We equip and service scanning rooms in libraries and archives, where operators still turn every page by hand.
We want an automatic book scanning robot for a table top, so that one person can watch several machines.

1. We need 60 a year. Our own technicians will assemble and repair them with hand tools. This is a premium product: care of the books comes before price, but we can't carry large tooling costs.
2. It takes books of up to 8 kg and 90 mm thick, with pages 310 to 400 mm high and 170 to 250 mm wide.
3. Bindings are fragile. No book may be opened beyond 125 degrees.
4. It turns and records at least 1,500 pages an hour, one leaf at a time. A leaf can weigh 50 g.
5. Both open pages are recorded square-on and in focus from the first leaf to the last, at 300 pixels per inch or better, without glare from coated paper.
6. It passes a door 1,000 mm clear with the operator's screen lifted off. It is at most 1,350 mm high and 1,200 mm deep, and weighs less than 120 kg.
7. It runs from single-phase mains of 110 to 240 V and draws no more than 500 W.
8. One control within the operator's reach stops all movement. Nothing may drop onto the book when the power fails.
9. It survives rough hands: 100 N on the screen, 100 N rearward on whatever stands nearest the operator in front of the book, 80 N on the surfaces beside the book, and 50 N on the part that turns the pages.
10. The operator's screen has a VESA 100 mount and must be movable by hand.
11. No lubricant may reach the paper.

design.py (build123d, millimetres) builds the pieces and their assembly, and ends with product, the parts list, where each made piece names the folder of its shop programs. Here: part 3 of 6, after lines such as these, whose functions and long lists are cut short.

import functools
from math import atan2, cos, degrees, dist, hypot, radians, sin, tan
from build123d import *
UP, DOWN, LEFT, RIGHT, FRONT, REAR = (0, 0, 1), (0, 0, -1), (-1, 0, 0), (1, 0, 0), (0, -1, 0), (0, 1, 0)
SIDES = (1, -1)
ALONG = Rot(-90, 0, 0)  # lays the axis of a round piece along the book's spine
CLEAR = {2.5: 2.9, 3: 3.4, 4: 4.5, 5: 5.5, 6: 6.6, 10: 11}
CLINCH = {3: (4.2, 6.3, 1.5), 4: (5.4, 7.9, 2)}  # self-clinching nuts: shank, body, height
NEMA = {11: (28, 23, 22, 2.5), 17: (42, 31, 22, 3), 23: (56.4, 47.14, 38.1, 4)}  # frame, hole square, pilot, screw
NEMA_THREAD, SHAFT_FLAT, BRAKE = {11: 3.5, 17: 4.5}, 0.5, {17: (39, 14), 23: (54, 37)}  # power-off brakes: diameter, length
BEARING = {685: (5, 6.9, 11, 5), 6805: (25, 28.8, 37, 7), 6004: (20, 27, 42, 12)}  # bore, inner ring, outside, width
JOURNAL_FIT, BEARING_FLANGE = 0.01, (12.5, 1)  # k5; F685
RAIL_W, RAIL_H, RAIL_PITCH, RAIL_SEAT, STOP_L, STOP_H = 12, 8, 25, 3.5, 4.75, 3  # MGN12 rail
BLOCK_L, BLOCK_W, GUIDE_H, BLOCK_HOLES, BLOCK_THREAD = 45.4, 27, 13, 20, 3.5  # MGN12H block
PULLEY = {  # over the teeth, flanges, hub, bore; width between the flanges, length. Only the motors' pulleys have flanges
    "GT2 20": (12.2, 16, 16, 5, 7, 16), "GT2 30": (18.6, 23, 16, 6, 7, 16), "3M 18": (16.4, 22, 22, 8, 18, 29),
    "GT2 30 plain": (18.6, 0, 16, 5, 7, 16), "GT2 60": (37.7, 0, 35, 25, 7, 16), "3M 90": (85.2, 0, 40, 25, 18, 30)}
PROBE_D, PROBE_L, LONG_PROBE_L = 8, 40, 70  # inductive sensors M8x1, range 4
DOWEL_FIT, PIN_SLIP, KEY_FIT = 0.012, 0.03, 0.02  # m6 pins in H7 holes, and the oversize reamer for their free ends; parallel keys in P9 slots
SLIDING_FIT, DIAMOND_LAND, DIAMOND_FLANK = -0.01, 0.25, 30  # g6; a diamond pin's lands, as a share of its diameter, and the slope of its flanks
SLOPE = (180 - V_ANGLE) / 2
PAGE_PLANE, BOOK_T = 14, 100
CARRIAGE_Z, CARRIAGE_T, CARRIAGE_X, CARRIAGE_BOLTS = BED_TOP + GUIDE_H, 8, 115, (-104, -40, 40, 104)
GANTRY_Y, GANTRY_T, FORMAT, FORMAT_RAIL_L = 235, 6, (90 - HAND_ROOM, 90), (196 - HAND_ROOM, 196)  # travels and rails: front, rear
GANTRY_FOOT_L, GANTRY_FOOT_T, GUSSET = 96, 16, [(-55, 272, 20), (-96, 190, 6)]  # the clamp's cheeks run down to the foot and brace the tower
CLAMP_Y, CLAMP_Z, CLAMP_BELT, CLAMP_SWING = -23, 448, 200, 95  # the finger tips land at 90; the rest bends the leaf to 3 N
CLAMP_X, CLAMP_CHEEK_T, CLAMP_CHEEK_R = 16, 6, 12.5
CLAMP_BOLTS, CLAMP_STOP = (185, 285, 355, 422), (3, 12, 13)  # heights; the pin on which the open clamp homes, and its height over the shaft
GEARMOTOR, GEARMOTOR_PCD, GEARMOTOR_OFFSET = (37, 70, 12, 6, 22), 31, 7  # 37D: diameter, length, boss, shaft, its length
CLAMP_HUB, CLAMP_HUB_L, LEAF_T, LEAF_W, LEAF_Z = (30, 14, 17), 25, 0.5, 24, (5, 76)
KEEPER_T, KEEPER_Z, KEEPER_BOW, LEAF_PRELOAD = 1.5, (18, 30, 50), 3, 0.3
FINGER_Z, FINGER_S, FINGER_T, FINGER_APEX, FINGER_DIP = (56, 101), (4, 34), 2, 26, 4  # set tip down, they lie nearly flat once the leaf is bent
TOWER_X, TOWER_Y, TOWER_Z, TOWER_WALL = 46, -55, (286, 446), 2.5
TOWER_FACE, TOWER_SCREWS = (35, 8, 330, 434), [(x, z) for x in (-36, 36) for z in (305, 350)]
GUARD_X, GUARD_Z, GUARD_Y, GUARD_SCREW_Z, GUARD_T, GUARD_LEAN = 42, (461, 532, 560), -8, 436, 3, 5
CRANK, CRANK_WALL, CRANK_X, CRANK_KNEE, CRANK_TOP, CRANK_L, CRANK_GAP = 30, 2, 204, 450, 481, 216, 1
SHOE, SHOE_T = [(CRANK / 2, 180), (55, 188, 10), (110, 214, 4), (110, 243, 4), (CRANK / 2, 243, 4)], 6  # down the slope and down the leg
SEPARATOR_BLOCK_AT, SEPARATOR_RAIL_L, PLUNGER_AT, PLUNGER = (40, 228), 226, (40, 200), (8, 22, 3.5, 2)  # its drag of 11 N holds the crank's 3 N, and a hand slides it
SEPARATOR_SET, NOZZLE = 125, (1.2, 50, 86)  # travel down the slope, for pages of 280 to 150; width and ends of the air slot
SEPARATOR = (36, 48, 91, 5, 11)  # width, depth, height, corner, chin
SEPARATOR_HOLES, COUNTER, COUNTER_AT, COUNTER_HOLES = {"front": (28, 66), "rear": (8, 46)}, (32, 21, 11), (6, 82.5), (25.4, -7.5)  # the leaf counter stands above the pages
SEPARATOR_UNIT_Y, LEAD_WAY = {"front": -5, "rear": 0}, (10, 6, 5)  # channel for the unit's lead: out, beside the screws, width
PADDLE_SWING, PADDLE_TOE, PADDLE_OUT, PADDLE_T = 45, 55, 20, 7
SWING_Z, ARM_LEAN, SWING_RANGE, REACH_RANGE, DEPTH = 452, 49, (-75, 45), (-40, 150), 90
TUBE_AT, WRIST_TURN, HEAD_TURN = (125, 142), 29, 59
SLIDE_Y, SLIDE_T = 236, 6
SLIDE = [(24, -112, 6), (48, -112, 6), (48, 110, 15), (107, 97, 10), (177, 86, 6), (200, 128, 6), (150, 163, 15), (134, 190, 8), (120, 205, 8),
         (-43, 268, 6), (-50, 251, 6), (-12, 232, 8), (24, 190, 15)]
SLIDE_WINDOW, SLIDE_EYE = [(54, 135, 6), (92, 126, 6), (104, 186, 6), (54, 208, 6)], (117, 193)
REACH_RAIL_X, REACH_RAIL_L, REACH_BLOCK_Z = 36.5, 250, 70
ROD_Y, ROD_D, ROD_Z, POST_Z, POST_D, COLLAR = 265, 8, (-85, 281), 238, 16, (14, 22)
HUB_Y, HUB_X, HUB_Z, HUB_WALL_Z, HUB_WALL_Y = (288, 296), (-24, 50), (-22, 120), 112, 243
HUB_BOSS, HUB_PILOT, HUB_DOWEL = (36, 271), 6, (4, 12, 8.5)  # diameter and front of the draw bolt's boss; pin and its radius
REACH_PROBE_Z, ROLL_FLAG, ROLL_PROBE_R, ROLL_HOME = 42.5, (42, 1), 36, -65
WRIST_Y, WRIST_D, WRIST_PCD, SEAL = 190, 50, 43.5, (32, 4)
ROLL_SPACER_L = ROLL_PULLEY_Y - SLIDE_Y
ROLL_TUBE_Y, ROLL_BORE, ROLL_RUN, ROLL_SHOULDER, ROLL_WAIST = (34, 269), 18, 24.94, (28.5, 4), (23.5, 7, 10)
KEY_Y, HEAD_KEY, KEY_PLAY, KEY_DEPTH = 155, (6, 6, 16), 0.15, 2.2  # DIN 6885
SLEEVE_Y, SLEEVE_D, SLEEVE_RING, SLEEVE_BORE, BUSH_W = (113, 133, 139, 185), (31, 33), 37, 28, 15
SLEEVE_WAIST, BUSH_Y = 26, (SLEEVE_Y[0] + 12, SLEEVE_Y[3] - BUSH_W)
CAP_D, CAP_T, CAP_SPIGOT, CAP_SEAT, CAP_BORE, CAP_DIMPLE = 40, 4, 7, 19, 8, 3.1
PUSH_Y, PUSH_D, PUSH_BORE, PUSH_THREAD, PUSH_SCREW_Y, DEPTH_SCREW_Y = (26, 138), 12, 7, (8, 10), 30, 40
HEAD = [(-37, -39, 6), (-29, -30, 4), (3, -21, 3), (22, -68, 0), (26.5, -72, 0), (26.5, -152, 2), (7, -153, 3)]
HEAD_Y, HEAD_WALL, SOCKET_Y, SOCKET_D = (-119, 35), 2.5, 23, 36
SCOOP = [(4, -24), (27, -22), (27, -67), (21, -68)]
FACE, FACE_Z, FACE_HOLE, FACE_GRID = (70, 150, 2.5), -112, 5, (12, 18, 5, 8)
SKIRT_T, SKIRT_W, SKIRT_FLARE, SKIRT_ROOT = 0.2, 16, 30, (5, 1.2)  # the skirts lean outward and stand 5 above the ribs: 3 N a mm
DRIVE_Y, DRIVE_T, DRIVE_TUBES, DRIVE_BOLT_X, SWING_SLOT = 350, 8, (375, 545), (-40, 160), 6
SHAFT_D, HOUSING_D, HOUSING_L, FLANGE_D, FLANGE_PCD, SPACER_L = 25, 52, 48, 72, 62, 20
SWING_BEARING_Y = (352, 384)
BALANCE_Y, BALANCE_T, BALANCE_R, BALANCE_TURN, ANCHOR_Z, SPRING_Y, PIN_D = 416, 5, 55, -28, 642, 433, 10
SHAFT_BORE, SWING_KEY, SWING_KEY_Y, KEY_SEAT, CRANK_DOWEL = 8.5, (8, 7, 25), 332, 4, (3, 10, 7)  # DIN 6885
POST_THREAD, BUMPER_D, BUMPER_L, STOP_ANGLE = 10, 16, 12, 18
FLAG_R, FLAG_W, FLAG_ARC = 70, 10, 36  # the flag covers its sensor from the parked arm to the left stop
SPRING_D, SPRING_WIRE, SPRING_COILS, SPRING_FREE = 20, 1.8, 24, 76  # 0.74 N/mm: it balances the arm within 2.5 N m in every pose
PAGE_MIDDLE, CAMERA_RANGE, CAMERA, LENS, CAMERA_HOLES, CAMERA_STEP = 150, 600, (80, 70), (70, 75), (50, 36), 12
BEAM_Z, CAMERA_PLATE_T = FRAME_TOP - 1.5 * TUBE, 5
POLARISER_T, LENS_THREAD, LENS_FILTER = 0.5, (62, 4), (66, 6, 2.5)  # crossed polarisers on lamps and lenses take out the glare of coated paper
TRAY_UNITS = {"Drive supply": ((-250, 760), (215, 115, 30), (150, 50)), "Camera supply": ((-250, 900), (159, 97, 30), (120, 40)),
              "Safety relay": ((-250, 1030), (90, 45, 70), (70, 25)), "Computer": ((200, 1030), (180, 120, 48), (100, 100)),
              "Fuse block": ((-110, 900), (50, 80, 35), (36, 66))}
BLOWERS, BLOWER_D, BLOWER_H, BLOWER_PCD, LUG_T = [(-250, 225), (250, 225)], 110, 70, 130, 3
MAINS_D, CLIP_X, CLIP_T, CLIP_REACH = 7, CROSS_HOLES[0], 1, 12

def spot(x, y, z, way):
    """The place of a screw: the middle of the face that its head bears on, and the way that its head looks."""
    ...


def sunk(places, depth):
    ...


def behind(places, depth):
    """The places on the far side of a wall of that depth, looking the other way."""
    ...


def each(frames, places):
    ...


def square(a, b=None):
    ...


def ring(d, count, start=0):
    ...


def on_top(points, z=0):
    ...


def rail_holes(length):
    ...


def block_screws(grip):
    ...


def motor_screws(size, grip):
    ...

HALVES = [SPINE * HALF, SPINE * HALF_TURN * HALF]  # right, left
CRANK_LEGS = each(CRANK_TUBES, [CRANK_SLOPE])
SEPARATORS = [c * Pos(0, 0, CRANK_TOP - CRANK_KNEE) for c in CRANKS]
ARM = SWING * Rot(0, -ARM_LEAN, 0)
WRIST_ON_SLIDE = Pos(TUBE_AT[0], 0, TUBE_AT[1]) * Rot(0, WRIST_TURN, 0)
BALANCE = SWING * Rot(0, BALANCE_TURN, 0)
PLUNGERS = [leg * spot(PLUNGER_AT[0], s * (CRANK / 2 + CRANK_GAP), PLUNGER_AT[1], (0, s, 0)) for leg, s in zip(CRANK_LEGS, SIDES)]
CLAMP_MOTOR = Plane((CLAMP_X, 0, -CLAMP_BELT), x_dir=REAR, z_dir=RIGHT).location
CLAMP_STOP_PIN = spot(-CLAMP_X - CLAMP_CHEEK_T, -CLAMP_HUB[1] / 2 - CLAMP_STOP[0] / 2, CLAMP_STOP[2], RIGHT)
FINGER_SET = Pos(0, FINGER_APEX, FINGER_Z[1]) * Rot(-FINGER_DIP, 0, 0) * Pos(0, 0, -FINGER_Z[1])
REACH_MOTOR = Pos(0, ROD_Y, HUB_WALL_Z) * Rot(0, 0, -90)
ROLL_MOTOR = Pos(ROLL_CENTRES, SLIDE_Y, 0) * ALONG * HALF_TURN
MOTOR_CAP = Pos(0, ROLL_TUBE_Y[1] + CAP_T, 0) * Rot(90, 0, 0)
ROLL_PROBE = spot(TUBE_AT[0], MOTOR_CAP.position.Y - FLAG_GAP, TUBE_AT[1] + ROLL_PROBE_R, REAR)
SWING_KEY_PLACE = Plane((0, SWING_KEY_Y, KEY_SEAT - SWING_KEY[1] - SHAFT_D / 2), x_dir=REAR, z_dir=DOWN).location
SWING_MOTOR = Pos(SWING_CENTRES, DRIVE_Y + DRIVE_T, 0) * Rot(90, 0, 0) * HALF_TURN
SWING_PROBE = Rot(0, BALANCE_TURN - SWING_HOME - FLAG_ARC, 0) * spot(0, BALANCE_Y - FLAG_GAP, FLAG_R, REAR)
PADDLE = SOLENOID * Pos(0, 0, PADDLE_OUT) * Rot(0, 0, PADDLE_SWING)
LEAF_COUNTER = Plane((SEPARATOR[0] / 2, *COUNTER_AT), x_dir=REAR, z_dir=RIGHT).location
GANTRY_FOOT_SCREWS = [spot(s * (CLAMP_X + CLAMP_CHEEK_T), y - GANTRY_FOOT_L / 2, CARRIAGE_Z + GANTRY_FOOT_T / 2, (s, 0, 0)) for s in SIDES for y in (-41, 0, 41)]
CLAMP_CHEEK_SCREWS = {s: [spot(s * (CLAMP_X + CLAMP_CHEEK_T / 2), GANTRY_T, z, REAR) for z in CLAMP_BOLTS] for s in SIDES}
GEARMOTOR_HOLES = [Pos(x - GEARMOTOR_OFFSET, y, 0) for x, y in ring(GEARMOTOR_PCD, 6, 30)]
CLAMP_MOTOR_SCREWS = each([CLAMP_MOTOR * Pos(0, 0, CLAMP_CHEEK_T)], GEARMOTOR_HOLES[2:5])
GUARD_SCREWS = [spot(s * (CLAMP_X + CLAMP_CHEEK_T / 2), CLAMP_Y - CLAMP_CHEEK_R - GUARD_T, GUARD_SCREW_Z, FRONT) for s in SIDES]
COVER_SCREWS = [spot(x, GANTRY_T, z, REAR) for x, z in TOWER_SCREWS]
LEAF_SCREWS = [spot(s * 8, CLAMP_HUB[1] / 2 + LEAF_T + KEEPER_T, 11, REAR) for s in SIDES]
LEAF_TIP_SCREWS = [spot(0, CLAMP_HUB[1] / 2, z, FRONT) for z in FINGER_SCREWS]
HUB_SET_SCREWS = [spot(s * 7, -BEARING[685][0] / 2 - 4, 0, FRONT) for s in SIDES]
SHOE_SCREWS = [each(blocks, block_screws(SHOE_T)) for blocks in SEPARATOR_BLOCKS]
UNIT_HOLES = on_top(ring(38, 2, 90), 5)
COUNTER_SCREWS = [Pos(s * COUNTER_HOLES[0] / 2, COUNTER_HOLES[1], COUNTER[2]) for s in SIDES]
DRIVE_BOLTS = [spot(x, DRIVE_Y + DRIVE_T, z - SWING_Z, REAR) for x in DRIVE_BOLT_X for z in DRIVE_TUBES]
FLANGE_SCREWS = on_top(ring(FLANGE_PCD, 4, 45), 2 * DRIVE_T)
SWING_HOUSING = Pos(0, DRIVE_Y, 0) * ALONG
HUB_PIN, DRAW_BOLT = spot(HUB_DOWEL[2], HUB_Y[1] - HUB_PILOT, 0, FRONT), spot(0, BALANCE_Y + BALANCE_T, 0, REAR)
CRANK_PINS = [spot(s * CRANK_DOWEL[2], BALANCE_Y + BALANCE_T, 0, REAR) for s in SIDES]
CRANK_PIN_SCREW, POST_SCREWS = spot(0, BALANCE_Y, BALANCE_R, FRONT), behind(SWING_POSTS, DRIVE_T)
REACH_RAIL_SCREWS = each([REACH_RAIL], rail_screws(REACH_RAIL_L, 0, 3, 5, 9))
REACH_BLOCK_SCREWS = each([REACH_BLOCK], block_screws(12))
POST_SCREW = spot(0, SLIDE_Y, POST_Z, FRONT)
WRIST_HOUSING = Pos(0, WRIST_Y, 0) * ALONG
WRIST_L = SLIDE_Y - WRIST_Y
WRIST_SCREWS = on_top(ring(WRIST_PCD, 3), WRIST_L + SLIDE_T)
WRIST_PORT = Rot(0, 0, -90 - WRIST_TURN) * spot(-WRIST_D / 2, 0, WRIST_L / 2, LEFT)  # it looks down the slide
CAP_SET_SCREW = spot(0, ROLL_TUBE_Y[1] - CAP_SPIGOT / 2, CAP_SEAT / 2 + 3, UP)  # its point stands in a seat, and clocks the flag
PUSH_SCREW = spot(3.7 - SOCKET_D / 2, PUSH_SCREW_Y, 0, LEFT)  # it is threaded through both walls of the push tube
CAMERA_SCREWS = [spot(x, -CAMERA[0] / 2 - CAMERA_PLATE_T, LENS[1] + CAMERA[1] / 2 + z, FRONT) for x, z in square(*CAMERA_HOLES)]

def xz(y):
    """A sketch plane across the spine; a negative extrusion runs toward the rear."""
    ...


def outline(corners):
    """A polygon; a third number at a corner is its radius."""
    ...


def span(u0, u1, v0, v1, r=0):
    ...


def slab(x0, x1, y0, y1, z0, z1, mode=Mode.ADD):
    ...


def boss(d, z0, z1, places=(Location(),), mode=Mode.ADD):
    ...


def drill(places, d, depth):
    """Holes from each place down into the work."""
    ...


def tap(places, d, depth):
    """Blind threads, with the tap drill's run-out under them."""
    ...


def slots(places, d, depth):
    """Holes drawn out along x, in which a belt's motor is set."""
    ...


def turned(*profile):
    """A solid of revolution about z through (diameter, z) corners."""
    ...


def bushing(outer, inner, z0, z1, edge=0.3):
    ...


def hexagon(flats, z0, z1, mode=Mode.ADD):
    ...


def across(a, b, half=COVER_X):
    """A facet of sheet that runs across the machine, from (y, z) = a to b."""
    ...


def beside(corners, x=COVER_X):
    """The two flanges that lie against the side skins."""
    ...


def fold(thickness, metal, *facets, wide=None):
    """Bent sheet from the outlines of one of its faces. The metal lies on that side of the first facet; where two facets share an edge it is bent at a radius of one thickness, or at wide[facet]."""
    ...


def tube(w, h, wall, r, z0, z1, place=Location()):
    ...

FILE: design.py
def clamp_cheek(side):
    r, x = CLAMP_CHEEK_R, side * CLAMP_X
    motor = Pos(0, CLAMP_Y, CLAMP_Z) * CLAMP_MOTOR
    upright = lambda places: [p * Rot(0, 0, 90) for p in places]
    with BuildPart() as cheek:
        with BuildSketch(Plane.YZ.offset(x)):
            add(outline([(0, CARRIAGE_Z, 1), (0, CLAMP_Z - 16, 1), (CLAMP_Y + r, CLAMP_Z - 8, 4), (CLAMP_Y + r, CLAMP_Z + r, 8), (CLAMP_Y - r, CLAMP_Z + CLAMP_STOP[2] + 7, 4), (CLAMP_Y - r, 340, 20),
                         *GUSSET, (-GANTRY_FOOT_L, CARRIAGE_Z, 1)]))
        extrude(amount=side * CLAMP_CHEEK_T)
        drill([spot(x + side * CLAMP_CHEEK_T, CLAMP_Y, CLAMP_Z, (side, 0, 0))], BEARING[685][2], CLAMP_CHEEK_T)  # H7 seat of an F685 bearing
        tap(sunk(CLAMP_CHEEK_SCREWS[side], GANTRY_T), 3, 8.5)
        tap(sunk([GUARD_SCREWS[side < 0]], GUARD_T), 3, 7)
        drill([p for p in GANTRY_FOOT_SCREWS if p.position.X * side > 0], CLEAR[4], CLAMP_CHEEK_T)
        if side > 0:
            slots(upright([motor * Pos(0, 0, CLAMP_CHEEK_T)]), GEARMOTOR[2] + 0.4, CLAMP_CHEEK_T)
            slots(upright(each([Pos(0, CLAMP_Y, CLAMP_Z)], CLAMP_MOTOR_SCREWS)), CLEAR[4], CLAMP_CHEEK_T)
        else:
            slots(upright([motor * Pos(-GEARMOTOR_OFFSET, 0, -2 * CLAMP_X)]), GEARMOTOR[0] + 2, CLAMP_CHEEK_T)
            drill(behind([Pos(0, CLAMP_Y, CLAMP_Z) * CLAMP_STOP_PIN], 0), CLAMP_STOP[0], CLAMP_CHEEK_T)
    return cheek.part


def make_motor_cheek():
    return clamp_cheek(1)


def make_bearing_cheek():
    return clamp_cheek(-1)


def make_clamp_hub():
    w, t, top = CLAMP_HUB
    with BuildPart() as hub:
        slab(-w / 2, w / 2, -t / 2, t / 2, top - CLAMP_HUB_L, top)
        drill([spot(w / 2, 0, 0, RIGHT)], BEARING[685][0], w)
        drill(sunk(HUB_SET_SCREWS, -0.5), 3, t / 2)
        drill(sunk(LEAF_SCREWS, LEAF_T + KEEPER_T), 3, t)
    return hub.part


def make_clamp_leaf():
    with BuildPart() as leaf:
        with BuildSketch(xz(CLAMP_HUB[1] / 2)):
            add(span(-LEAF_W / 2 - 1, LEAF_W / 2 + 1, *LEAF_Z, 3))
        extrude(amount=-LEAF_T)
        drill(sunk(LEAF_SCREWS, KEEPER_T), CLEAR[3], LEAF_T)
        drill(LEAF_TIP_SCREWS, 2.4, LEAF_T)
    return leaf.part


def make_leaf_keeper():
    """Its tip holds the leaf under preload, so that the fingers do not flutter and press as soon as they land."""
    y, (heel, bow, tip) = CLAMP_HUB[1] / 2 + LEAF_T, KEEPER_Z
    section = [(y, LEAF_Z[0]), (y, heel), (y + KEEPER_BOW, bow), (y - LEAF_PRELOAD, tip)]
    with BuildPart() as keeper:
        fold(KEEPER_T, REAR, *(across(a, b, LEAF_W / 2 + 1) for a, b in zip(section, section[1:])))
        drill(LEAF_SCREWS, CLEAR[3], KEEPER_T)
    return keeper.part


def make_finger_block():
    base, apex, half = CLAMP_HUB[1] / 2 + LEAF_T, -FINGER_T / cos(radians(SLOPE)), LEAF_W / 2 + 3
    shoulder = apex - half * tan(radians(SLOPE))
    with BuildPart() as block:
        with BuildSketch(Plane(FINGER_SET)):
            add(outline([(-half, -FINGER_APEX), (half, -FINGER_APEX), (half, shoulder), (0, apex, 2), (-half, shoulder)]))
        extrude(amount=FINGER_Z[1])
        slab(-half, half, base, FINGER_APEX, FINGER_Z[0], LEAF_Z[1], Mode.INTERSECT)
        drill(LEAF_TIP_SCREWS, 1.7, 7.5)
    return block.part


def make_finger():
    """Bonded to its block, so that nothing stands proud of the face that lies on the page."""
    (near, far), (root, tip) = FINGER_S, FINGER_Z
    with BuildPart() as finger:
        with BuildSketch(xz(-FINGER_T / 2)):
            add(outline([(near, root, 2), (far, root, 4), (far, tip - 14, 6), (near + 12, tip, 5), (near, tip, 3)]))
        extrude(amount=-FINGER_T)
    return finger.part


def make_tower_cover():
    (low, high), (half, proud, face_low, face_high) = TOWER_Z, TOWER_FACE
    with BuildPart() as cover:
        slab(-TOWER_X, TOWER_X, TOWER_Y, GANTRY_T, low, high)
        with BuildSketch(xz(TOWER_Y)):
            add(span(-TOWER_X, TOWER_X, face_low - 14, face_high + 8))
        with BuildSketch(xz(TOWER_Y - proud)):
            add(span(-half, half, face_low, face_high))
        loft()
        room = TOWER_X - TOWER_WALL
        slab(-room, room, TOWER_Y + TOWER_WALL, GANTRY_T, low, high - TOWER_WALL, Mode.SUBTRACT)
        slab(3 - half, half - 3, TOWER_Y - proud + TOWER_WALL, 0, face_low + 2, face_high - 2, Mode.SUBTRACT)
        slab(-room, room, CLAMP_Y - CLAMP_CHEEK_R - GUARD_T - 3, GANTRY_T, low, high, Mode.SUBTRACT)
        for x, z in TOWER_SCREWS:  # screw bosses, short enough to pass down beside the guard and the belt
            slab(*sorted((x * (1 - 5 / abs(x)), x * room / abs(x))), GUARD_Y + 0.5, 0, z - 5, z + 5)
        drill(sunk(COVER_SCREWS, GANTRY_T), 2.3, 10)
    return cover.part


def make_clamp_guard():
    (low, crease, high), y, tongue, slit = GUARD_Z, CLAMP_Y - CLAMP_CHEEK_R - GUARD_T, 30, GUARD_T / 2
    leaning = lambda z: (y + GUARD_LEAN * (z - crease) / (high - crease), z)
    with BuildPart() as guard:
        fold(GUARD_T, REAR, [(x, y, z) for x, z in ((-tongue, GUARD_SCREW_Z - 7), (tongue, GUARD_SCREW_Z - 7), (tongue, low), (GUARD_X, low), (GUARD_X, crease), (-GUARD_X, crease), (-GUARD_X, low), (-tongue, low))],
             across(leaning(crease), leaning(high), GUARD_X), across(leaning(high), (y + GUARD_LEAN + 18, high), GUARD_X - 7),
             *beside([(y, low), (y, crease - slit), (GUARD_Y, crease - slit), (GUARD_Y, low)], GUARD_X),
             *beside([leaning(crease + 2 * slit), leaning(high - 6), (GUARD_Y - 8, high - 9), (GUARD_Y, high - 15), (GUARD_Y, crease + slit)], GUARD_X))
        drill(GUARD_SCREWS, CLEAR[3], GUARD_T)
    return guard.part


def make_crank_neck():
    with BuildPart() as neck:
        tube(CRANK, CRANK, CRANK_WALL, CRANK_WALL, -CRANK, CRANK_TOP - CRANK_KNEE)
        split(bisect_by=Plane.XY.rotated((0, -SLOPE / 2, 0)))
    return neck.part


def make_crank_leg():
    with BuildPart() as leg:
        tube(CRANK, CRANK, CRANK_WALL, CRANK_WALL, -CRANK, CRANK_L)
        split(bisect_by=Plane.XY.rotated((0, SLOPE / 2, 0)))
    return leg.part


def make_crank_shoe():
    """Welded to the crank's leg; it rides on two guide blocks and holds the spring plunger."""
    on_leg = CRANK_LEGS[0].inverse()
    with BuildPart() as shoe:
        with BuildSketch(xz(-SHOE_T / 2)):
            add(outline(SHOE))
        extrude(amount=-SHOE_T)
        drill(each([on_leg], SHOE_SCREWS[0]), CLEAR[3], SHOE_T)
        drill([on_leg * PLUNGERS[0]], PLUNGER[0], PLUNGER[1])
    return shoe.part


def separator(side, which):
    w, depth, height, corner, chin = SEPARATOR
    front, rear, plug = -25, depth - 25, CRANK / 2 - CRANK_WALL - 0.15
    waist = [(-w / 2 + corner, front), (w / 2 - corner, front), (w / 2, front + corner), (w / 2, rear - 2), (w / 2 - 2, rear), (2 - w / 2, rear), (-w / 2, rear - 2), (-w / 2, front + corner)]
    with BuildPart() as head:
        with BuildSketch():
            add(outline(waist))
        extrude(amount=height)
        with BuildSketch(Plane.YZ):
            add(outline([(front, 0), (-CRANK / 2, 0), (front, chin)]))
            add(outline([(front, height), (front + corner, height), (front, height - 2)]))
        extrude(amount=w, both=True, mode=Mode.SUBTRACT)
        slab(-plug, plug, -plug, plug, -18, 0)
        boss(8.2, -18, 20, mode=Mode.SUBTRACT)  # the air hose is glued in here
        slab(-6, 6, front + 5, rear - 4, 14, height - 5, Mode.SUBTRACT)  # plenum
        slab(-NOZZLE[0] / 2, NOZZLE[0] / 2, 0, rear, *NOZZLE[1:], Mode.SUBTRACT)  # blows into the edges of the top leaves at about 25 m/s
        (out, aside, lead), y, middle = LEAD_WAY, SEPARATOR_UNIT_Y[which], sum(SEPARATOR_HOLES[which]) / 2
        mouths = [middle] + [COUNTER_AT[1] - COUNTER[1] / 2 - 4] * (which == "rear")
        for reach, low, high in ((out + 3, -18, mouths[-1] + 8), *((w / 2, z - 8, z + 8) for z in mouths)):
            slab(*sorted((side * (out - lead / 2), side * reach)), y + aside - lead / 2, y + aside + lead / 2, low, high, Mode.SUBTRACT)
        drill([spot(side * w / 2, y, z, (side, 0, 0)) for z in SEPARATOR_HOLES[which]], 2.3, 10)
        if which == "rear":
            drill(each([LEAF_COUNTER], sunk(COUNTER_SCREWS, COUNTER[2])), 2.3, 10)
        else:
            drill([Pos(0, 0, height)], 10, 1.5)
    return head.part


def make_front_separator():
    return separator(-1, "front")


def make_rear_separator():
    return separator(1, "rear")


def make_paddle():
    """Cranked over the book's edge. Its toe, bevelled to the slope, is drawn 1 into the top leaf of the stack; at rest it stands behind the nozzle."""
    pressed = SEPARATORS[1] * PADDLE * Rot(0, 0, -PADDLE_SWING)
    page = Plane(pressed.inverse() * HALVES[0] * Pos(0, 0, PAGE_PLANE - 1))
    toe, back, arm = PADDLE_TOE, 39, 5
    with BuildPart() as foot:
        slab(toe - 8, toe, 0, back - 3, 0, PADDLE_T)
        split(bisect_by=page)
    with BuildPart() as paddle:
        with BuildSketch():
            Circle(7.5)
            add(outline([(-4, 3), (9, back, 6), (toe, back, 2.5), (toe, back - arm), (14, back - arm, 3), (4, 0)]))
            Circle(2.15, mode=Mode.SUBTRACT)
            add(span(-1.5, 1.5, 1.6, 3))  # bears on the flat of the solenoid's shaft
        extrude(amount=PADDLE_T)
        add(foot.part)
    return paddle.part


# Arm

def make_drive_plate():
    (left, right), (low, high) = DRIVE_BOLT_X, (z - SWING_Z for z in DRIVE_TUBES)
    with BuildPart() as plate:
        with BuildSketch(xz(DRIVE_Y)):
            add(outline([(left - 40, low - 12, 8), (right + 12, low - 12, 8), (right + 12, high + 12, 8), (30, high + 12, 10), (12, ANCHOR_Z - SWING_Z + 12, 8), (-12, ANCHOR_Z - SWING_Z + 12, 8), (-30, high + 12, 10), (left - 40, high + 12, 8)]))
            with Locations([(85, 62), (85, -52)]):
                RectangleRounded(110, 24, 10, mode=Mode.SUBTRACT)
        extrude(amount=-DRIVE_T)
        drill([SWING_HOUSING * Pos(0, 0, DRIVE_T)], HOUSING_D + 0.4, DRIVE_T)
        slots([SWING_MOTOR * Pos(0, 0, DRIVE_T)], NEMA[23][2] + 0.4, DRIVE_T)
        slots(each([SWING_MOTOR], motor_screws(23, DRIVE_T)), SWING_SLOT, DRIVE_T)
        drill(sunk(each([SWING_HOUSING], FLANGE_SCREWS), DRIVE_T), 4, DRIVE_T)
        drill(DRIVE_BOLTS, CLEAR[6], DRIVE_T)  # wide, to set the arm's axis to the cradle
        drill(POST_SCREWS, CLEAR[5], DRIVE_T)
        drill([SWING_PROBE], PROBE_D, LONG_PROBE_L)
    return plate.part


def make_swing_housing():
    seat, (front, rear) = BEARING[6004][2], (y - DRIVE_Y for y in SWING_BEARING_Y)
    with BuildPart() as housing:
        turned((seat + 1, 0), (HOUSING_D - 1, 0), (HOUSING_D, 0.5), (HOUSING_D, DRIVE_T), (FLANGE_D, DRIVE_T), (FLANGE_D, 2 * DRIVE_T), (HOUSING_D, 2 * DRIVE_T), (HOUSING_D, HOUSING_L - 0.5),
               (HOUSING_D - 1, HOUSING_L), (seat + 1, HOUSING_L), (seat, HOUSING_L - 0.5), (seat, rear), (seat - 6, rear), (seat - 6, front + BEARING[6004][3]), (seat, front + BEARING[6004][3]), (seat, 0.5))
        drill(FLANGE_SCREWS, CLEAR[4], DRIVE_T)
    return housing.part


SHAFT_Y = HUB_Y[1] - HUB_PILOT
SHAFT_L = BALANCE_Y - 0.5 - SHAFT_Y
SHAFT = Pos(0, SHAFT_Y, 0) * ALONG


def make_swing_shaft():
    """One bolt through it draws the hub, the bearings and the balance crank together; diamond pins clock hub and crank, and a key the wheel."""
    seat, shoulder, (w, h, length) = BEARING[6004][0] + JOURNAL_FIT, SWING_BEARING_Y[0] - SHAFT_Y, SWING_KEY
    with BuildPart() as shaft:
        turned((SHAFT_BORE, 0), (SHAFT_D - 1, 0), (SHAFT_D - 0.02, 0.5), (SHAFT_D - 0.02, shoulder), (seat, shoulder), (seat, SHAFT_L - 0.5), (seat - 1, SHAFT_L), (SHAFT_BORE, SHAFT_L))
        with BuildSketch(Plane(SHAFT.inverse() * SWING_KEY_PLACE)):
            SlotOverall(length, w)
        extrude(amount=-h, mode=Mode.SUBTRACT)
        drill([SHAFT.inverse() * HUB_PIN], HUB_DOWEL[0], HUB_DOWEL[1] / 2 + 1)
        drill(each([(ARM * SHAFT).inverse() * BALANCE], CRANK_PINS), CRANK_DOWEL[0] + PIN_SLIP, CRANK_DOWEL[1] + 1)
    return shaft.part


def make_swing_spacer():
    with BuildPart() as spacer:
        bushing(26, BEARING[6004][0] + 0.1, 0, SPACER_L)
    return spacer.part


def make_balance_crank():
    with BuildPart() as crank:
        with BuildSketch(xz(BALANCE_Y)):
            Circle(15)
            add(outline([(-14.5, 2), (14.5, 2), (8, BALANCE_R), (8, FLAG_R + 6, 3), (-8, FLAG_R + 6, 3), (-8, BALANCE_R)]))
            with BuildLine() as flag:
                CenterArc((0, 0), FLAG_R, 90, FLAG_ARC)
            SlotArc(flag.wires()[0], FLAG_W)
        extrude(amount=-BALANCE_T)
        drill([DRAW_BOLT], SHAFT_BORE, BALANCE_T)
        drill(CRANK_PINS, CRANK_DOWEL[0], BALANCE_T)
        drill([CRANK_PIN_SCREW], CLEAR[5], BALANCE_T)
    return crank.part


def spring_post(groove):
    with BuildPart() as post:
        turned((0, 0), (PIN_D - 1, 0), (PIN_D, 0.5), (PIN_D, groove - 1), (PIN_D - 2, groove - 1), (PIN_D - 2, groove + 1), (PIN_D, groove + 1), (PIN_D, groove + 5.5), (PIN_D - 1, groove + 6), (0, groove + 6))
        tap([spot(0, 0, 0, DOWN)], 5, POST_THREAD)
    return post.part


def make_crank_pin():
    return spring_post(SPRING_Y - BALANCE_Y - BALANCE_T)


def make_swing_post():
    return spring_post(SPRING_Y - DRIVE_Y - DRIVE_T)


SPRING_ENDS = [(BALANCE * Pos(0, SPRING_Y, BALANCE_R)).position, Vector(0, SPRING_Y, ANCHOR_Z)]
SPRING_WAY = (SPRING_ENDS[1] - SPRING_ENDS[0]).normalized()
SPRING_L = round((SPRING_ENDS[1] - SPRING_ENDS[0]).length - PIN_D, 1)


def make_balance_spring():
    with BuildPart() as spring:
        Cylinder(SPRING_D / 2, SPRING_L, align=(Align.CENTER, Align.CENTER, Align.MIN))
        Hole(SPRING_D / 2 - SPRING_WIRE)
    return spring.part


def make_arm_hub():
    (face, back), (left, right), (low, high) = HUB_Y, HUB_X, HUB_Z
    with BuildPart() as hub:
        with BuildSketch(xz(face)):
            add(outline([(left, low, 20), (24, low, 12), (right, 15, 12), (right, high - 25, 4), (22, high), (left, high, 2)]))
        extrude(amount=face - back)
        with BuildSketch(xz(face)):  # carries the guide block
            add(span(REACH_RAIL_X - BLOCK_W / 2, REACH_RAIL_X + BLOCK_W / 2, REACH_BLOCK_Z - 21, REACH_BLOCK_Z + 21, 3))
        extrude(amount=face - (SLIDE_Y + SLIDE_T + GUIDE_H))
        with BuildSketch(xz(face)):  # carries the motor
            add(outline([(left, HUB_WALL_Z, 2), (22, HUB_WALL_Z, 2), (22, high), (left, high, 2)]))
        extrude(amount=face - HUB_WALL_Y)
        boss(HUB_BOSS[0], HUB_BOSS[1], face, [ALONG])
        wall = high - HUB_WALL_Z
        drill([REACH_MOTOR * Pos(0, 0, wall)], NEMA[17][2] + 0.5, wall)
        drill(each([REACH_MOTOR], motor_screws(17, wall)), CLEAR[3], wall)
        drill([spot(0, back, 0, REAR)], SHAFT_D, HUB_PILOT)
        chamfer(hub.edges().filter_by(GeomType.CIRCLE).filter_by(lambda e: abs(e.radius - SHAFT_D / 2) < 0.01).sort_by(Axis.Y)[-1], 0.5)
        drill([spot(0, back, 0, REAR)], 8, back - HUB_BOSS[1])
        drill(behind([HUB_PIN], 0), HUB_DOWEL[0] + PIN_SLIP, HUB_DOWEL[1] / 2 + 1)
        drill(REACH_BLOCK_SCREWS, CLEAR[3], 12)
        boss(6, 0, back - face + 30, REACH_BLOCK_SCREWS, Mode.SUBTRACT)
        drill([spot(REACH_RAIL_X, face, REACH_PROBE_Z, FRONT)], PROBE_D, back - face)
    return hub.part

def make_slide_plate():
    with BuildPart() as plate:
        with BuildSketch(xz(SLIDE_Y)):
            add(outline(SLIDE))
            add(outline(SLIDE_WINDOW), mode=Mode.SUBTRACT)
            with Locations(SLIDE_EYE):
                Circle(CLEAR[3] / 2, mode=Mode.SUBTRACT)
        extrude(amount=-SLIDE_T)
        housing, motor = WRIST_ON_SLIDE * WRIST_HOUSING, WRIST_ON_SLIDE * ROLL_MOTOR
        drill([housing * Pos(0, 0, WRIST_L + SLIDE_T)], 33, SLIDE_T)
        slots([motor * Pos(0, 0, SLIDE_T)], NEMA[17][2] + 0.4, SLIDE_T)
        slots(each([motor], motor_screws(17, SLIDE_T)), CLEAR[4], SLIDE_T)
        drill([ROLL_PROBE], PROBE_D, PROBE_L)
        drill(each([housing], WRIST_SCREWS), CLEAR[3], SLIDE_T)
        drill(sunk(REACH_RAIL_SCREWS, RAIL_SEAT), 3, SLIDE_T)
        drill([POST_SCREW], CLEAR[5], SLIDE_T)
    return plate.part


POST_EYE = ROD_Y - SLIDE_Y - SLIDE_T


def make_screw_post():
    top = POST_EYE + 11
    with BuildPart() as post:
        turned((0, 0), (POST_D - 1, 0), (POST_D, 0.5), (POST_D, top - 0.5), (POST_D - 1, top), (0, top))
        tap([spot(0, 0, 0, DOWN)], 5, POST_THREAD + 2)
        drill([spot(0, POST_D / 2, POST_EYE, REAR)], ROD_D + 0.1, POST_D)
        drill([Pos(0, 0, top)], 4, top - POST_EYE)
    return post.part


def make_stop_collar():
    d, length = COLLAR
    with BuildPart() as collar:
        bushing(d, ROD_D + 0.1, 0, length)
        drill([spot(0, d / 2, length / 2, REAR)], 3, d / 2)
    return collar.part


def make_wrist_housing():
    _, _, seat, width = BEARING[6805]
    with BuildPart() as housing:
        turned((seat + 0.6, 0), (WRIST_D - 3, 0), (WRIST_D, 1.5), (WRIST_D, WRIST_L - 0.5), (WRIST_D - 1, WRIST_L), (seat + 0.6, WRIST_L), (seat, WRIST_L - 0.3), (seat, WRIST_L - width),
               (SEAL[0], WRIST_L - width), (SEAL[0], width), (seat, width), (seat, 0.3))
        tap(sunk(WRIST_SCREWS, SLIDE_T), 3, 8)
        drill([WRIST_PORT], 12, WRIST_D / 2 - 10)  # vacuum port M12x1.5
    return housing.part


def make_roll_tube():
    """Only the front bearing has a tight seat. The seals run on the smaller diameter behind it, and a ramped waist takes their lips past the air hole."""
    (front, rear), (d, width), (waist, flat, ramp) = ROLL_TUBE_Y, ROLL_SHOULDER, ROLL_WAIST
    length, shoulder, run, seat, tail = rear - front, WRIST_Y - front, ROLL_RUN, BEARING[6805][0] + JOURNAL_FIT, BEARING[6805][0] - 0.02
    tight, port = shoulder + BEARING[6805][3], shoulder + WRIST_L / 2
    with BuildPart() as shaft:
        turned((ROLL_BORE, 0), (run - 1, 0), (run, 0.5), (run, shoulder - width), (d, shoulder - width), (d, shoulder), (seat, shoulder), (seat, tight), (tail, tight + 0.5),
               (tail, port - ramp), (waist, port - flat), (waist, port + flat), (tail, port + ramp), (tail, length - 2), (tail - 1, length),
               (CAP_SEAT + 0.6, length), (CAP_SEAT, length - 0.3), (CAP_SEAT, length - CAP_SPIGOT - 1), (ROLL_BORE, length - CAP_SPIGOT - 1))
        with BuildSketch(xz(-run / 2)):  # the head's key runs in this groove; its ends stop the head, and it is the vacuum's bleed
            with Locations((0, KEY_Y - front - DEPTH / 2)):
                SlotOverall(DEPTH + HEAD_KEY[2] + KEY_PLAY, HEAD_KEY[0] + KEY_PLAY, rotation=90)
        extrude(amount=-KEY_DEPTH, mode=Mode.SUBTRACT)
        drill([spot(seat / 2, 0, port, RIGHT)], 10, seat)  # air from the rotary union
        drill([spot(0, -seat / 2, length - CAP_SPIGOT / 2, FRONT)], 3, seat / 2)
    return shaft.part


def make_roll_spacer():
    with BuildPart() as spacer:
        bushing(ROLL_SHOULDER[0], BEARING[6805][0] + 0.1, 0, ROLL_SPACER_L, 0.2)
    return spacer.part


def make_motor_cap():
    plug, pilot, recess = CAP_SEAT - 0.05, NEMA[11][2] + 0.1, 2.2 - ROLL_FLAG[1]
    with BuildPart() as cap:
        turned((pilot, 0), (CAP_D - 1, 0), (CAP_D, 0.5), (CAP_D, CAP_T), (plug, CAP_T), (plug, CAP_T + CAP_SPIGOT - 0.5), (plug - 1, CAP_T + CAP_SPIGOT), (CAP_BORE, CAP_T + CAP_SPIGOT), (CAP_BORE, recess), (pilot, recess))
        drill(motor_screws(11, CAP_T), CLEAR[2.5], CAP_T)
        drill([MOTOR_CAP.inverse() * CAP_SET_SCREW], CAP_DIMPLE, 4)
    return cap.part


def make_roll_flag():
    """Covers the roll's sensor from the parked head onward, so that the controller knows which way to home."""
    r, t = ROLL_FLAG
    with BuildPart() as flag:
        with BuildSketch():
            Circle(r)
            Rectangle(2 * r, r, rotation=90 + HEAD_TURN - ROLL_HOME, align=(Align.CENTER, Align.MIN), mode=Mode.INTERSECT)
            fillet(vertices(), 3)
            Circle(CAP_D / 2)
            Circle(NEMA[11][2] / 2 + 0.2, mode=Mode.SUBTRACT)
        extrude(amount=-t)
        drill(motor_screws(11, 0), CLEAR[2.5], t)
    return flag.part


def make_head_sleeve():
    _, ring_front, ring_rear, end = (y - SLEEVE_Y[0] for y in SLEEVE_Y)
    (plug, body), near, far = SLEEVE_D, BUSH_Y[0] + BUSH_W - SLEEVE_Y[0], BUSH_Y[1] - SLEEVE_Y[0]
    with BuildPart() as sleeve:
        turned((SLEEVE_BORE, 0), (plug - 0.6, 0), (plug, 0.3), (plug, ring_front), (SLEEVE_RING, ring_front), (SLEEVE_RING, ring_rear - 1), (SLEEVE_RING - 2, ring_rear), (body, ring_rear),
               (body, end - 0.5), (body - 1, end), (SLEEVE_BORE + 0.6, end), (SLEEVE_BORE, end - 0.3), (SLEEVE_BORE, far), (SLEEVE_WAIST, far), (SLEEVE_WAIST, near), (SLEEVE_BORE, near))
        with BuildSketch(xz(-body / 2)):
            with Locations((0, KEY_Y - SLEEVE_Y[0])):
                SlotOverall(HEAD_KEY[2], HEAD_KEY[0], rotation=90)
        extrude(amount=-body / 2, mode=Mode.SUBTRACT)
    return sleeve.part


def make_push_tube():
    length = PUSH_Y[1] - PUSH_Y[0]
    with BuildPart() as push:
        bushing(PUSH_D, PUSH_BORE, 0, length, 0.5)
        drill([Pos(0, 0, length)], PUSH_THREAD[0], PUSH_THREAD[1] + 2)  # M8x1 for the depth nut
        drill([spot(-PUSH_D / 2, 0, PUSH_SCREW_Y - PUSH_Y[0], LEFT)], 3, PUSH_D)
    return push.part


def make_vacuum_head():
    (front, rear), r, end = HEAD_Y, SOCKET_D / 2, SLEEVE_Y[1]
    with BuildPart() as head:
        with BuildSketch(xz(front)):
            add(outline(HEAD))
        extrude(amount=front - rear)
        with BuildSketch(xz((front + rear) / 2)):
            add(outline(SCOOP))
        extrude(amount=15, both=True)
        with BuildSketch(xz(SOCKET_Y)):  # the tube, with a keel under it
            Circle(r)
            add(outline([(-r + 2, -4), (r - 2, -4), (r - 3, -29, 7), (3 - r, -29, 7)]))
        extrude(amount=SOCKET_Y - end)
        with BuildSketch(Plane.YZ):  # the neck leads the air from the head into the tube
            add(outline([(SOCKET_Y + 1, -10), (70, -10), (70, -25), (46, -60, 8), (SOCKET_Y + 1, -60)]))
        extrude(amount=13, both=True)
        with BuildSketch(xz(front + HEAD_WALL)):
            add(outline([c[:2] for c in HEAD]))
            offset(amount=-HEAD_WALL)
        extrude(amount=front - rear + 2 * HEAD_WALL, mode=Mode.SUBTRACT)
        slab(20, 30, front + 6, rear - 6, FACE_Z - FACE[0] / 2 + 4, FACE_Z + FACE[0] / 2 - 4, Mode.SUBTRACT)
        slab(-10, 10, PUSH_Y[0] + 1, 42, -56, 0, Mode.SUBTRACT)
        boss(27, PUSH_Y[0], end, [ALONG], Mode.SUBTRACT)
        boss(SLEEVE_D[0] + 0.3, SLEEVE_Y[0] - 0.5, end, [ALONG], Mode.SUBTRACT)
        boss(PUSH_D + 4, PUSH_Y[0], PUSH_Y[0] + 12, [ALONG])
        slab(-14, 0, PUSH_Y[0], ROLL_TUBE_Y[0] - 0.5, -4, 4)  # carries the push tube's screw
        boss(PUSH_D + 0.3, PUSH_Y[0], PUSH_Y[0] + 12, [ALONG], Mode.SUBTRACT)
        add(Solid.make_cone(PUSH_D / 2 + 0.15, PUSH_D / 2 + 1.2, 3, Plane((0, PUSH_Y[0] + 9, 0), z_dir=REAR)), mode=Mode.SUBTRACT)
        drill([PUSH_SCREW], CLEAR[3], r)
        boss(6.2, 0, r, [PUSH_SCREW], Mode.SUBTRACT)
        with BuildSketch(Plane.YZ):  # a groove along each side of the keel
            with Locations(((72 + end - 8) / 2, -21)):
                SlotOverall(end - 80, 3)
        groove = extrude(amount=r, both=True, mode=Mode.PRIVATE)
        add(groove - Solid.make_box(2 * r - 8, end, 40, Plane((4 - r, 0, -40))), mode=Mode.SUBTRACT)
    return head.part


RAMP = SKIRT_ROOT[0] * cos(radians(SKIRT_FLARE))
SKIRT_SEATS = [Rot(0, 0, 90 * k) * Pos(0, FACE[1 - k % 2] / 2 - RAMP, SKIRT_ROOT[1]) * Rot(SKIRT_FLARE, 0, 0) for k in range(4)]


def make_suction_face():
    w, length, t = FACE
    across_pitch, along_pitch, rows, columns = FACE_GRID
    rim = SKIRT_ROOT[1] + RAMP * tan(radians(SKIRT_FLARE))
    with BuildPart() as face:
        slab(-w / 2, w / 2, -length / 2, length / 2, 0, rim)
        for z, inset in ((SKIRT_ROOT[1], RAMP), (rim, 0)):  # the ramps that the skirts are stuck to
            with BuildSketch(Plane.XY.offset(z)):
                Rectangle(w - 2 * inset, length - 2 * inset)
        loft(mode=Mode.SUBTRACT)
        slab(RAMP + 0.6 - w / 2, w / 2 - RAMP - 0.6, RAMP + 0.6 - length / 2, length / 2 - RAMP - 0.6, 0, t)
        with BuildSketch():
            with GridLocations(*FACE_GRID):
                Circle(FACE_HOLE / 2)
        extrude(amount=t, mode=Mode.SUBTRACT)
        with BuildSketch(Plane.XY.offset(t)):  # ribs corrugate the leaf, so that a second one shears off
            with GridLocations(0, along_pitch, 1, columns - 1):
                SlotOverall(rows * across_pitch - 2, 2.5)
        extrude(amount=1.5)
    return face.part


def skirt(edge):
    """One side of the soft lip round the face, mitred at both ends."""
    root = edge / 2 - RAMP - 0.3
    tip = root + SKIRT_W * cos(radians(SKIRT_FLARE))
    with BuildPart() as film:
        with BuildSketch():
            add(outline([(-root, 0), (root, 0), (tip, SKIRT_W, 1), (-tip, SKIRT_W, 1)]))
        extrude(amount=SKIRT_T)
    return film.part


def make_end_skirt():
    return skirt(FACE[0])


def make_side_skirt():
    return skirt(FACE[1])


# Standard parts

@functools.cache
def screw(name):
    """A screw by its catalogue name, with its origin under the head."""
    kind, size = name.split()
    d, length = map(float, size.lstrip("M").split("x"))
    tip = [(0, -length), (0.77 * d, -length), (d, 0.12 * d - length), (d, 0)]
    with BuildPart() as part:
        if kind == "ISO4762":
            head = {2.5: 4.5, 3: 5.5, 4: 7, 5: 8.5, 8: 13}[d]
            turned(*tip, (head, 0), (head, 0.9 * d), (head - 0.2 * d, d), (0, d))
            hexagon({2.5: 2, 3: 2.5, 4: 3, 5: 4, 8: 6}[d], 0.45 * d, d, Mode.SUBTRACT)
        elif kind == "SEMS":  # a cap screw with a captive lock washer 1 thick
            head, washer = {3: (5.5, 5.6), 5: (8.5, 10)}[d]
            turned(*((a, z + 1) for a, z in tip[:3]), (d, 0), (washer, 0), (washer, 1), (head, 1), (head, 1 + 0.9 * d), (head - 0.2 * d, 1 + d), (0, 1 + d))
            hexagon({3: 2.5, 5: 4}[d], 1 + 0.45 * d, 1 + d, Mode.SUBTRACT)
        elif kind == "FLANGED":  # ISO 7380-2, M3
            turned(*tip, (6.9, 0), (6.9, 0.7), (5.2, 0.7), (4.2, 1.3), (2.6, 1.65), (0, 1.65))
            hexagon(2, 0.6, 1.65, Mode.SUBTRACT)
        elif kind == "ISO7380":
            head, high = {3: 5.7, 4: 7.6, 5: 9.5, 6: 10.5}[d], 0.55 * d
            turned(*tip, (head, 0), (head, 0.15 * high), (0.9 * head, 0.4 * high), (0.68 * head, 0.78 * high), (0.42 * head, high), (0, high))
            hexagon({3: 2, 4: 2.5, 5: 3, 6: 4}[d], 0.4 * high, high, Mode.SUBTRACT)
        elif kind == "ISO4017":
            turned(*tip, (0, 0))
            hexagon({3: 5.5, 6: 10}[d], 0, 2 * d / 3)
        elif kind == "ISO4026":
            turned(*tip, (0, 0))
            hexagon(d / 2, -0.39 * length, 0, Mode.SUBTRACT)
        elif kind == "DIN464":
            turned(*tip, (8, 0), (8, 6), (15, 6), (16, 6.5), (16, 10.5), (15, 11), (0, 11))
        else:
            turned((0, -length), (0.2 * d, -length), (d, 0.8 * d - length), (d, 0), (1.9 * d, 0), (1.9 * d, 0.48 * d), (1.25 * d, 0.83 * d), (0, 0.83 * d))
            for a, b in ((0.5, 0.1), (0.1, 0.5)):
                slab(-a * d, a * d, -b * d, b * d, 0.38 * d, d, Mode.SUBTRACT)
    return part.part


def sleeve(outer, inner, z0, z1):
    with BuildPart() as part:
        turned((inner, z0), (outer, z0), (outer, z1), (inner, z1))
    return part.part


def clinch_nut(d):
    shank, body, high = CLINCH[d]
    with BuildPart() as nut:
        turned((d, -0.9), (shank, -0.9), (shank, 0), (body, 0), (body, high), (d, high))
    return nut.part


def hex_nut(d, flats, high):
    with BuildPart() as nut:
        hexagon(flats, 0, high)
        boss(d, 0, high, mode=Mode.SUBTRACT)
    return nut.part


def make_flange_nut():
    with BuildPart() as nut:  # DIN 6923, M4
        hexagon(7, 0, 4.6)
        boss(10, 0, 1)
        boss(4, 0, 4.6, mode=Mode.SUBTRACT)
    return nut.part


def dowel(d, length, fit=DOWEL_FIT):
    with BuildPart() as pin:
        turned((0, 0), (0.8 * d, 0), (d + fit, 0.1 * d), (d + fit, length - 0.1 * d), (0.8 * d, length), (0, length))
    return pin.part


def diamond_pin(d, length):
    """Its round shank is pressed in with the lands square to the radius: the head clocks a piece on the shaft, and leaves it room along the radius."""
    shank, head, land = d + DOWEL_FIT, d + SLIDING_FIT, DIAMOND_LAND * d / 2
    waist = land + d / 2 * tan(radians(DIAMOND_FLANK))
    with BuildPart() as pin:
        turned((0, 0), (0.8 * d, 0), (shank, 0.1 * d), (shank, length / 2), (head, length / 2), (head, length - 0.1 * d), (0.8 * d, length), (0, length))
        with BuildSketch(Plane.XY.offset(length)):
            for s in SIDES:
                add(outline([(s * land, -d / 2), (s * d, -d / 2), (s * d, d / 2), (s * land, d / 2), (s * waist, 0)][::s]))
        extrude(amount=-length / 2, mode=Mode.SUBTRACT)
    return pin.part


def parallel_key(w, h, length):
    with BuildPart() as key:
        with BuildSketch():
            SlotOverall(length, w + KEY_FIT)
        extrude(amount=-h)
    return key.part


def make_spring_plunger():
    d, length, pin, out = PLUNGER
    with BuildPart() as plunger:
        turned((0, 0), (pin - 1, 0), (pin, -0.5), (pin, -out), (d - 1.5, -out), (d, -out - 0.75), (d, -out - length), (0, -out - length))
        hexagon(2.5, -out - length, 3 - out - length, Mode.SUBTRACT)
    return plunger.part


def make_lead_clip():
    """A P-clip round the mains lead, beside its screw."""
    loop = spot(0, -CLIP_REACH, MAINS_D / 2, RIGHT)
    with BuildPart() as clip:
        slab(-5, 5, -CLIP_REACH, 5, -CLIP_T, 0)
        boss(MAINS_D + 2 * CLIP_T + 0.2, -5, 5, [loop])
        slab(-5, 5, -2 * CLIP_REACH, 5, -2 * CLIP_T, -CLIP_T, Mode.SUBTRACT)
        boss(MAINS_D, -5, 5, [loop], Mode.SUBTRACT)
        drill([Location()], CLEAR[5], CLIP_T)
    return clip.part


def bearing(size):
    bore, race, outside, width = BEARING[size]
    return sleeve(race, bore, 0, width), sleeve(outside, race + 0.45, 0, width)


def make_flanged_ring():
    (_, race, outside, width), (flange, t) = BEARING[685], BEARING_FLANGE
    with BuildPart() as part:
        turned((race + 0.45, 0), (outside, 0), (outside, width - t), (flange, width - t), (flange, width), (race + 0.45, width))
    return part.part


def make_guide_rail(length):
    with BuildPart() as rail:
        slab(-length / 2, length / 2, -RAIL_W / 2, RAIL_W / 2, 0, RAIL_H)
        for s in SIDES:
            slab(-length / 2, length / 2, *sorted((s * RAIL_W / 2, s * (RAIL_W / 2 - 1))), 4.5, 6.5, Mode.SUBTRACT)  # ball track
            slab(*sorted((s * length / 2, s * (length / 2 - STOP_L))), -RAIL_W / 2, RAIL_W / 2, RAIL_H, RAIL_H + STOP_H)  # end stop
        holes = [Pos(x, 0, RAIL_H) for x in rail_holes(length)]
        drill(holes, 3.5, RAIL_H)
        drill(holes, 6, RAIL_H - RAIL_SEAT)
    return rail.part


def make_guide_block():
    play, half = 0.03, BLOCK_L / 2
    with BuildPart() as block:
        slab(-half, half, -BLOCK_W / 2, BLOCK_W / 2, 3, GUIDE_H)
        slab(-half, half, -RAIL_W / 2 - play, RAIL_W / 2 + play, 0, RAIL_H + play, Mode.SUBTRACT)
        for s in SIDES:
            slab(-half, half, *sorted((s * (RAIL_W / 2 + 1), s * (RAIL_W / 2 - 1 + play))), 4.5 + play, 6.5 - play)
        drill(block_screws(0), 3, BLOCK_THREAD)
    return block.part


def stepper(size, length, shaft, through=False, brake=False):
    frame, _, pilot, d = NEMA[size]
    with BuildPart() as motor:
        with BuildSketch():
            Rectangle(frame, frame)
            chamfer(vertices(), frame / 14)
        extrude(amount=-length)
        boss(pilot, 0, 2)
        slab(-7, 7, -frame / 2 - 6, -frame / 2, -length, 10 - length)  # keyed socket
        if size == 23:
            with BuildSketch(Plane.XY.offset(-5)):
                with Locations(square(frame)):
                    RectangleRounded(20, 20, 4)
            extrude(amount=-length, mode=Mode.SUBTRACT)
        end = length + BRAKE[size][1] if brake else length
        if brake:
            boss(BRAKE[size][0], -end, -length)
        drill(motor_screws(size, 0), *((5, 5) if size == 23 else (d, NEMA_THREAD[size])))
        boss(shaft + 0.06, -end if through else 3 - length, 2, mode=Mode.SUBTRACT)
        if not through:
            boss(frame / 2 + 0.4, 7.95 - length, -7.95, mode=Mode.SUBTRACT)
    return motor.part


def rotor(frame, length, shaft, out, flat=False):
    with BuildPart() as part:
        boss(shaft, 3.5 - length, out)
        boss(frame / 2, 8 - length, -8)
        if flat:
            slab(shaft / 2 - SHAFT_FLAT, shaft, -shaft, shaft, 4, out, Mode.SUBTRACT)
    return part.part


def flange_nut(screw_d, body, flange, length, thick, pcd, d):
    with BuildPart() as nut:
        turned((screw_d + 0.1, 0), (flange, 0), (flange, -thick), (body, -thick), (body, -length), (screw_d + 0.1, -length))
        drill(on_top(ring(pcd, 2)), d, thick)
    return nut.part


def make_depth_nut():
    d, length = PUSH_THREAD
    with BuildPart() as nut:
        turned((5.1, 0), (d, 0), (d, 3 + length), (d - 1, 4 + length), (5.1, 4 + length))
        hexagon(10, 0, 4)
        boss(5.1, 0, 4, mode=Mode.SUBTRACT)
    return nut.part


def pulley_screws(kind, length, flat=0):
    """Two set screws at a right angle; the first may bear on a flat."""
    *_, bore, width, total = PULLEY[kind]
    return [Rot(0, 0, turn) * spot(bore / 2 + length - sink, 0, (width + 2 + total) / 2, RIGHT) for turn, sink in ((0, flat), (90, 0))]


def pulley(kind, d, keyed=False):
    teeth, flange, hub, bore, width, length = PULLEY[kind]
    rim = flange or teeth
    with BuildPart() as wheel:
        boss(teeth, 0, width + 2)
        boss(hub, width + 2, length)
        for z in (0, width + 1):
            boss(rim, z, z + 1)
        boss(bore, 0, length, mode=Mode.SUBTRACT)
        if keyed:
            w, h, _ = SWING_KEY
            slab(-w / 2 - KEY_FIT, w / 2 + KEY_FIT, KEY_SEAT - h - bore / 2 - 0.3, 0, 0, length, Mode.SUBTRACT)
        drill(pulley_screws(kind, (hub - bore) / 2), d, hub / 2 - bore / 4 + 0.5)
    return wheel.part


def belt(big, small, centres, thick, width):
    """A closed belt from a pulley at the origin to one at x = centres."""
    def loop(more):
        r, s = PULLEY[big][0] / 2 + more, PULLEY[small][0] / 2 + more
        c = (r - s) / centres
        h = (1 - c * c) ** 0.5
        a, b = [(r * c, k * r * h) for k in SIDES], [(centres + s * c, k * s * h) for k in SIDES]
        return Face(Wire([Edge.make_three_point_arc(a[0], (-r, 0), a[1]), Edge.make_line(a[1], b[1]), Edge.make_three_point_arc(b[1], (centres + s, 0), b[0]), Edge.make_line(b[0], a[0])]))
    gap = (PULLEY[big][4] - width) / 2
    with BuildPart() as band:
        extrude(Plane.XY.offset(1 + gap) * (loop(thick) - loop(0)), width, dir=UP)
    return band.part


def make_gearmotor():
    d, length, pilot, shaft, _ = GEARMOTOR
    body = [Pos(-GEARMOTOR_OFFSET, 0, 0)]
    with BuildPart() as motor:
        boss(d, -26, 0, body)
        boss(d - 2.5, -length, -26, body)
        boss(pilot, 0, 6)
        boss(shaft + 0.06, -19, 6, mode=Mode.SUBTRACT)
        boss(12.9, -14.05, -7.95, mode=Mode.SUBTRACT)
        drill(GEARMOTOR_HOLES, 3, 5)
    return motor.part


def make_solenoid():
    with BuildPart() as solenoid:
        boss(28.6, 0, 18)
        with BuildSketch():
            SlotCenterToCenter(38, 10, rotation=90)
        extrude(amount=5)
        drill(UNIT_HOLES, 3.2, 5)
        boss(4.06, 2, 18, mode=Mode.SUBTRACT)
        boss(16.4, 5.95, 12.05, mode=Mode.SUBTRACT)
    return solenoid.part


def make_solenoid_rotor():
    with BuildPart() as shaft:
        boss(4, -17.5, 7)
        boss(16, -14, -8)
        slab(-2, 2, 1.5, 2, -1, 7, Mode.SUBTRACT)
    return shaft.part


def block(size, holes, d, depth, r=3):
    """A boxed unit that stands on z = 0, with tapped holes in its base."""
    with BuildPart() as unit:
        with BuildSketch():
            RectangleRounded(*size[:2], r)
        extrude(amount=size[2])
        drill(behind(on_top(holes), 0), d, depth)
    return unit.part


def tray_unit(name):
    _, size, holes = TRAY_UNITS[name]
    return block(size, square(*holes), 4, 8)


def make_leaf_sensor():
    with BuildPart() as sensor:
        with BuildSketch():
            RectangleRounded(24, 50, 2)
        extrude(amount=8)
        drill(on_top(ring(38, 2, 90), 8), 3.2, 8)
        drill(on_top(ring(38, 2, 90), 8), 6.5, 3)
    return sensor.part


def make_leaf_counter():
    with BuildPart() as sensor:
        with BuildSketch():
            RectangleRounded(*COUNTER[:2], 1.5)
        extrude(amount=COUNTER[2])
        drill(COUNTER_SCREWS, 3.2, COUNTER[2])
    return sensor.part


def make_lens_filter():
    d, (outside, high, thread) = LENS_THREAD[0], LENS_FILTER
    with BuildPart() as part:
        turned((0, 1 - high), (outside - 6, 1 - high), (outside - 6, -high), (outside, -high), (outside, 0), (d, 0), (d, thread), (0, thread))
    return part.part


def make_camera():
    (w, length), (d, lens) = CAMERA, LENS
    with BuildPart() as camera:
        with BuildSketch(Plane.XY.offset(lens)):
            RectangleRounded(w, w, 6)
        extrude(amount=length)
        turned((0, LENS_THREAD[1]), LENS_THREAD, (LENS_THREAD[0], 0), (d, 0), (d, 20), (d - 6, 22), (d - 6, 40), (d - 2, 42), (d - 2, 60), (d - 10, 62), (d - 10, lens), (0, lens))
        drill(sunk(CAMERA_SCREWS, CAMERA_PLATE_T), 4, 9)
    return camera.part


def make_blower():
    with BuildPart() as blower:
        boss(BLOWER_D, 0, 45)
        boss(60, 45, BLOWER_H)
        boss(14, BLOWER_H, BLOWER_H + 15)
        boss(14, 0, 75, [spot(40, 0, 25, FRONT)])
        with BuildSketch():  # feet with rubber inserts
            with PolarLocations(BLOWER_PCD / 2 - 8, 3, 90):
                SlotCenterToCenter(16, 14)
        extrude(amount=LUG_T)
        drill(on_top(ring(BLOWER_PCD, 3, 90), LUG_T), CLEAR[4], LUG_T)
    return blower.part
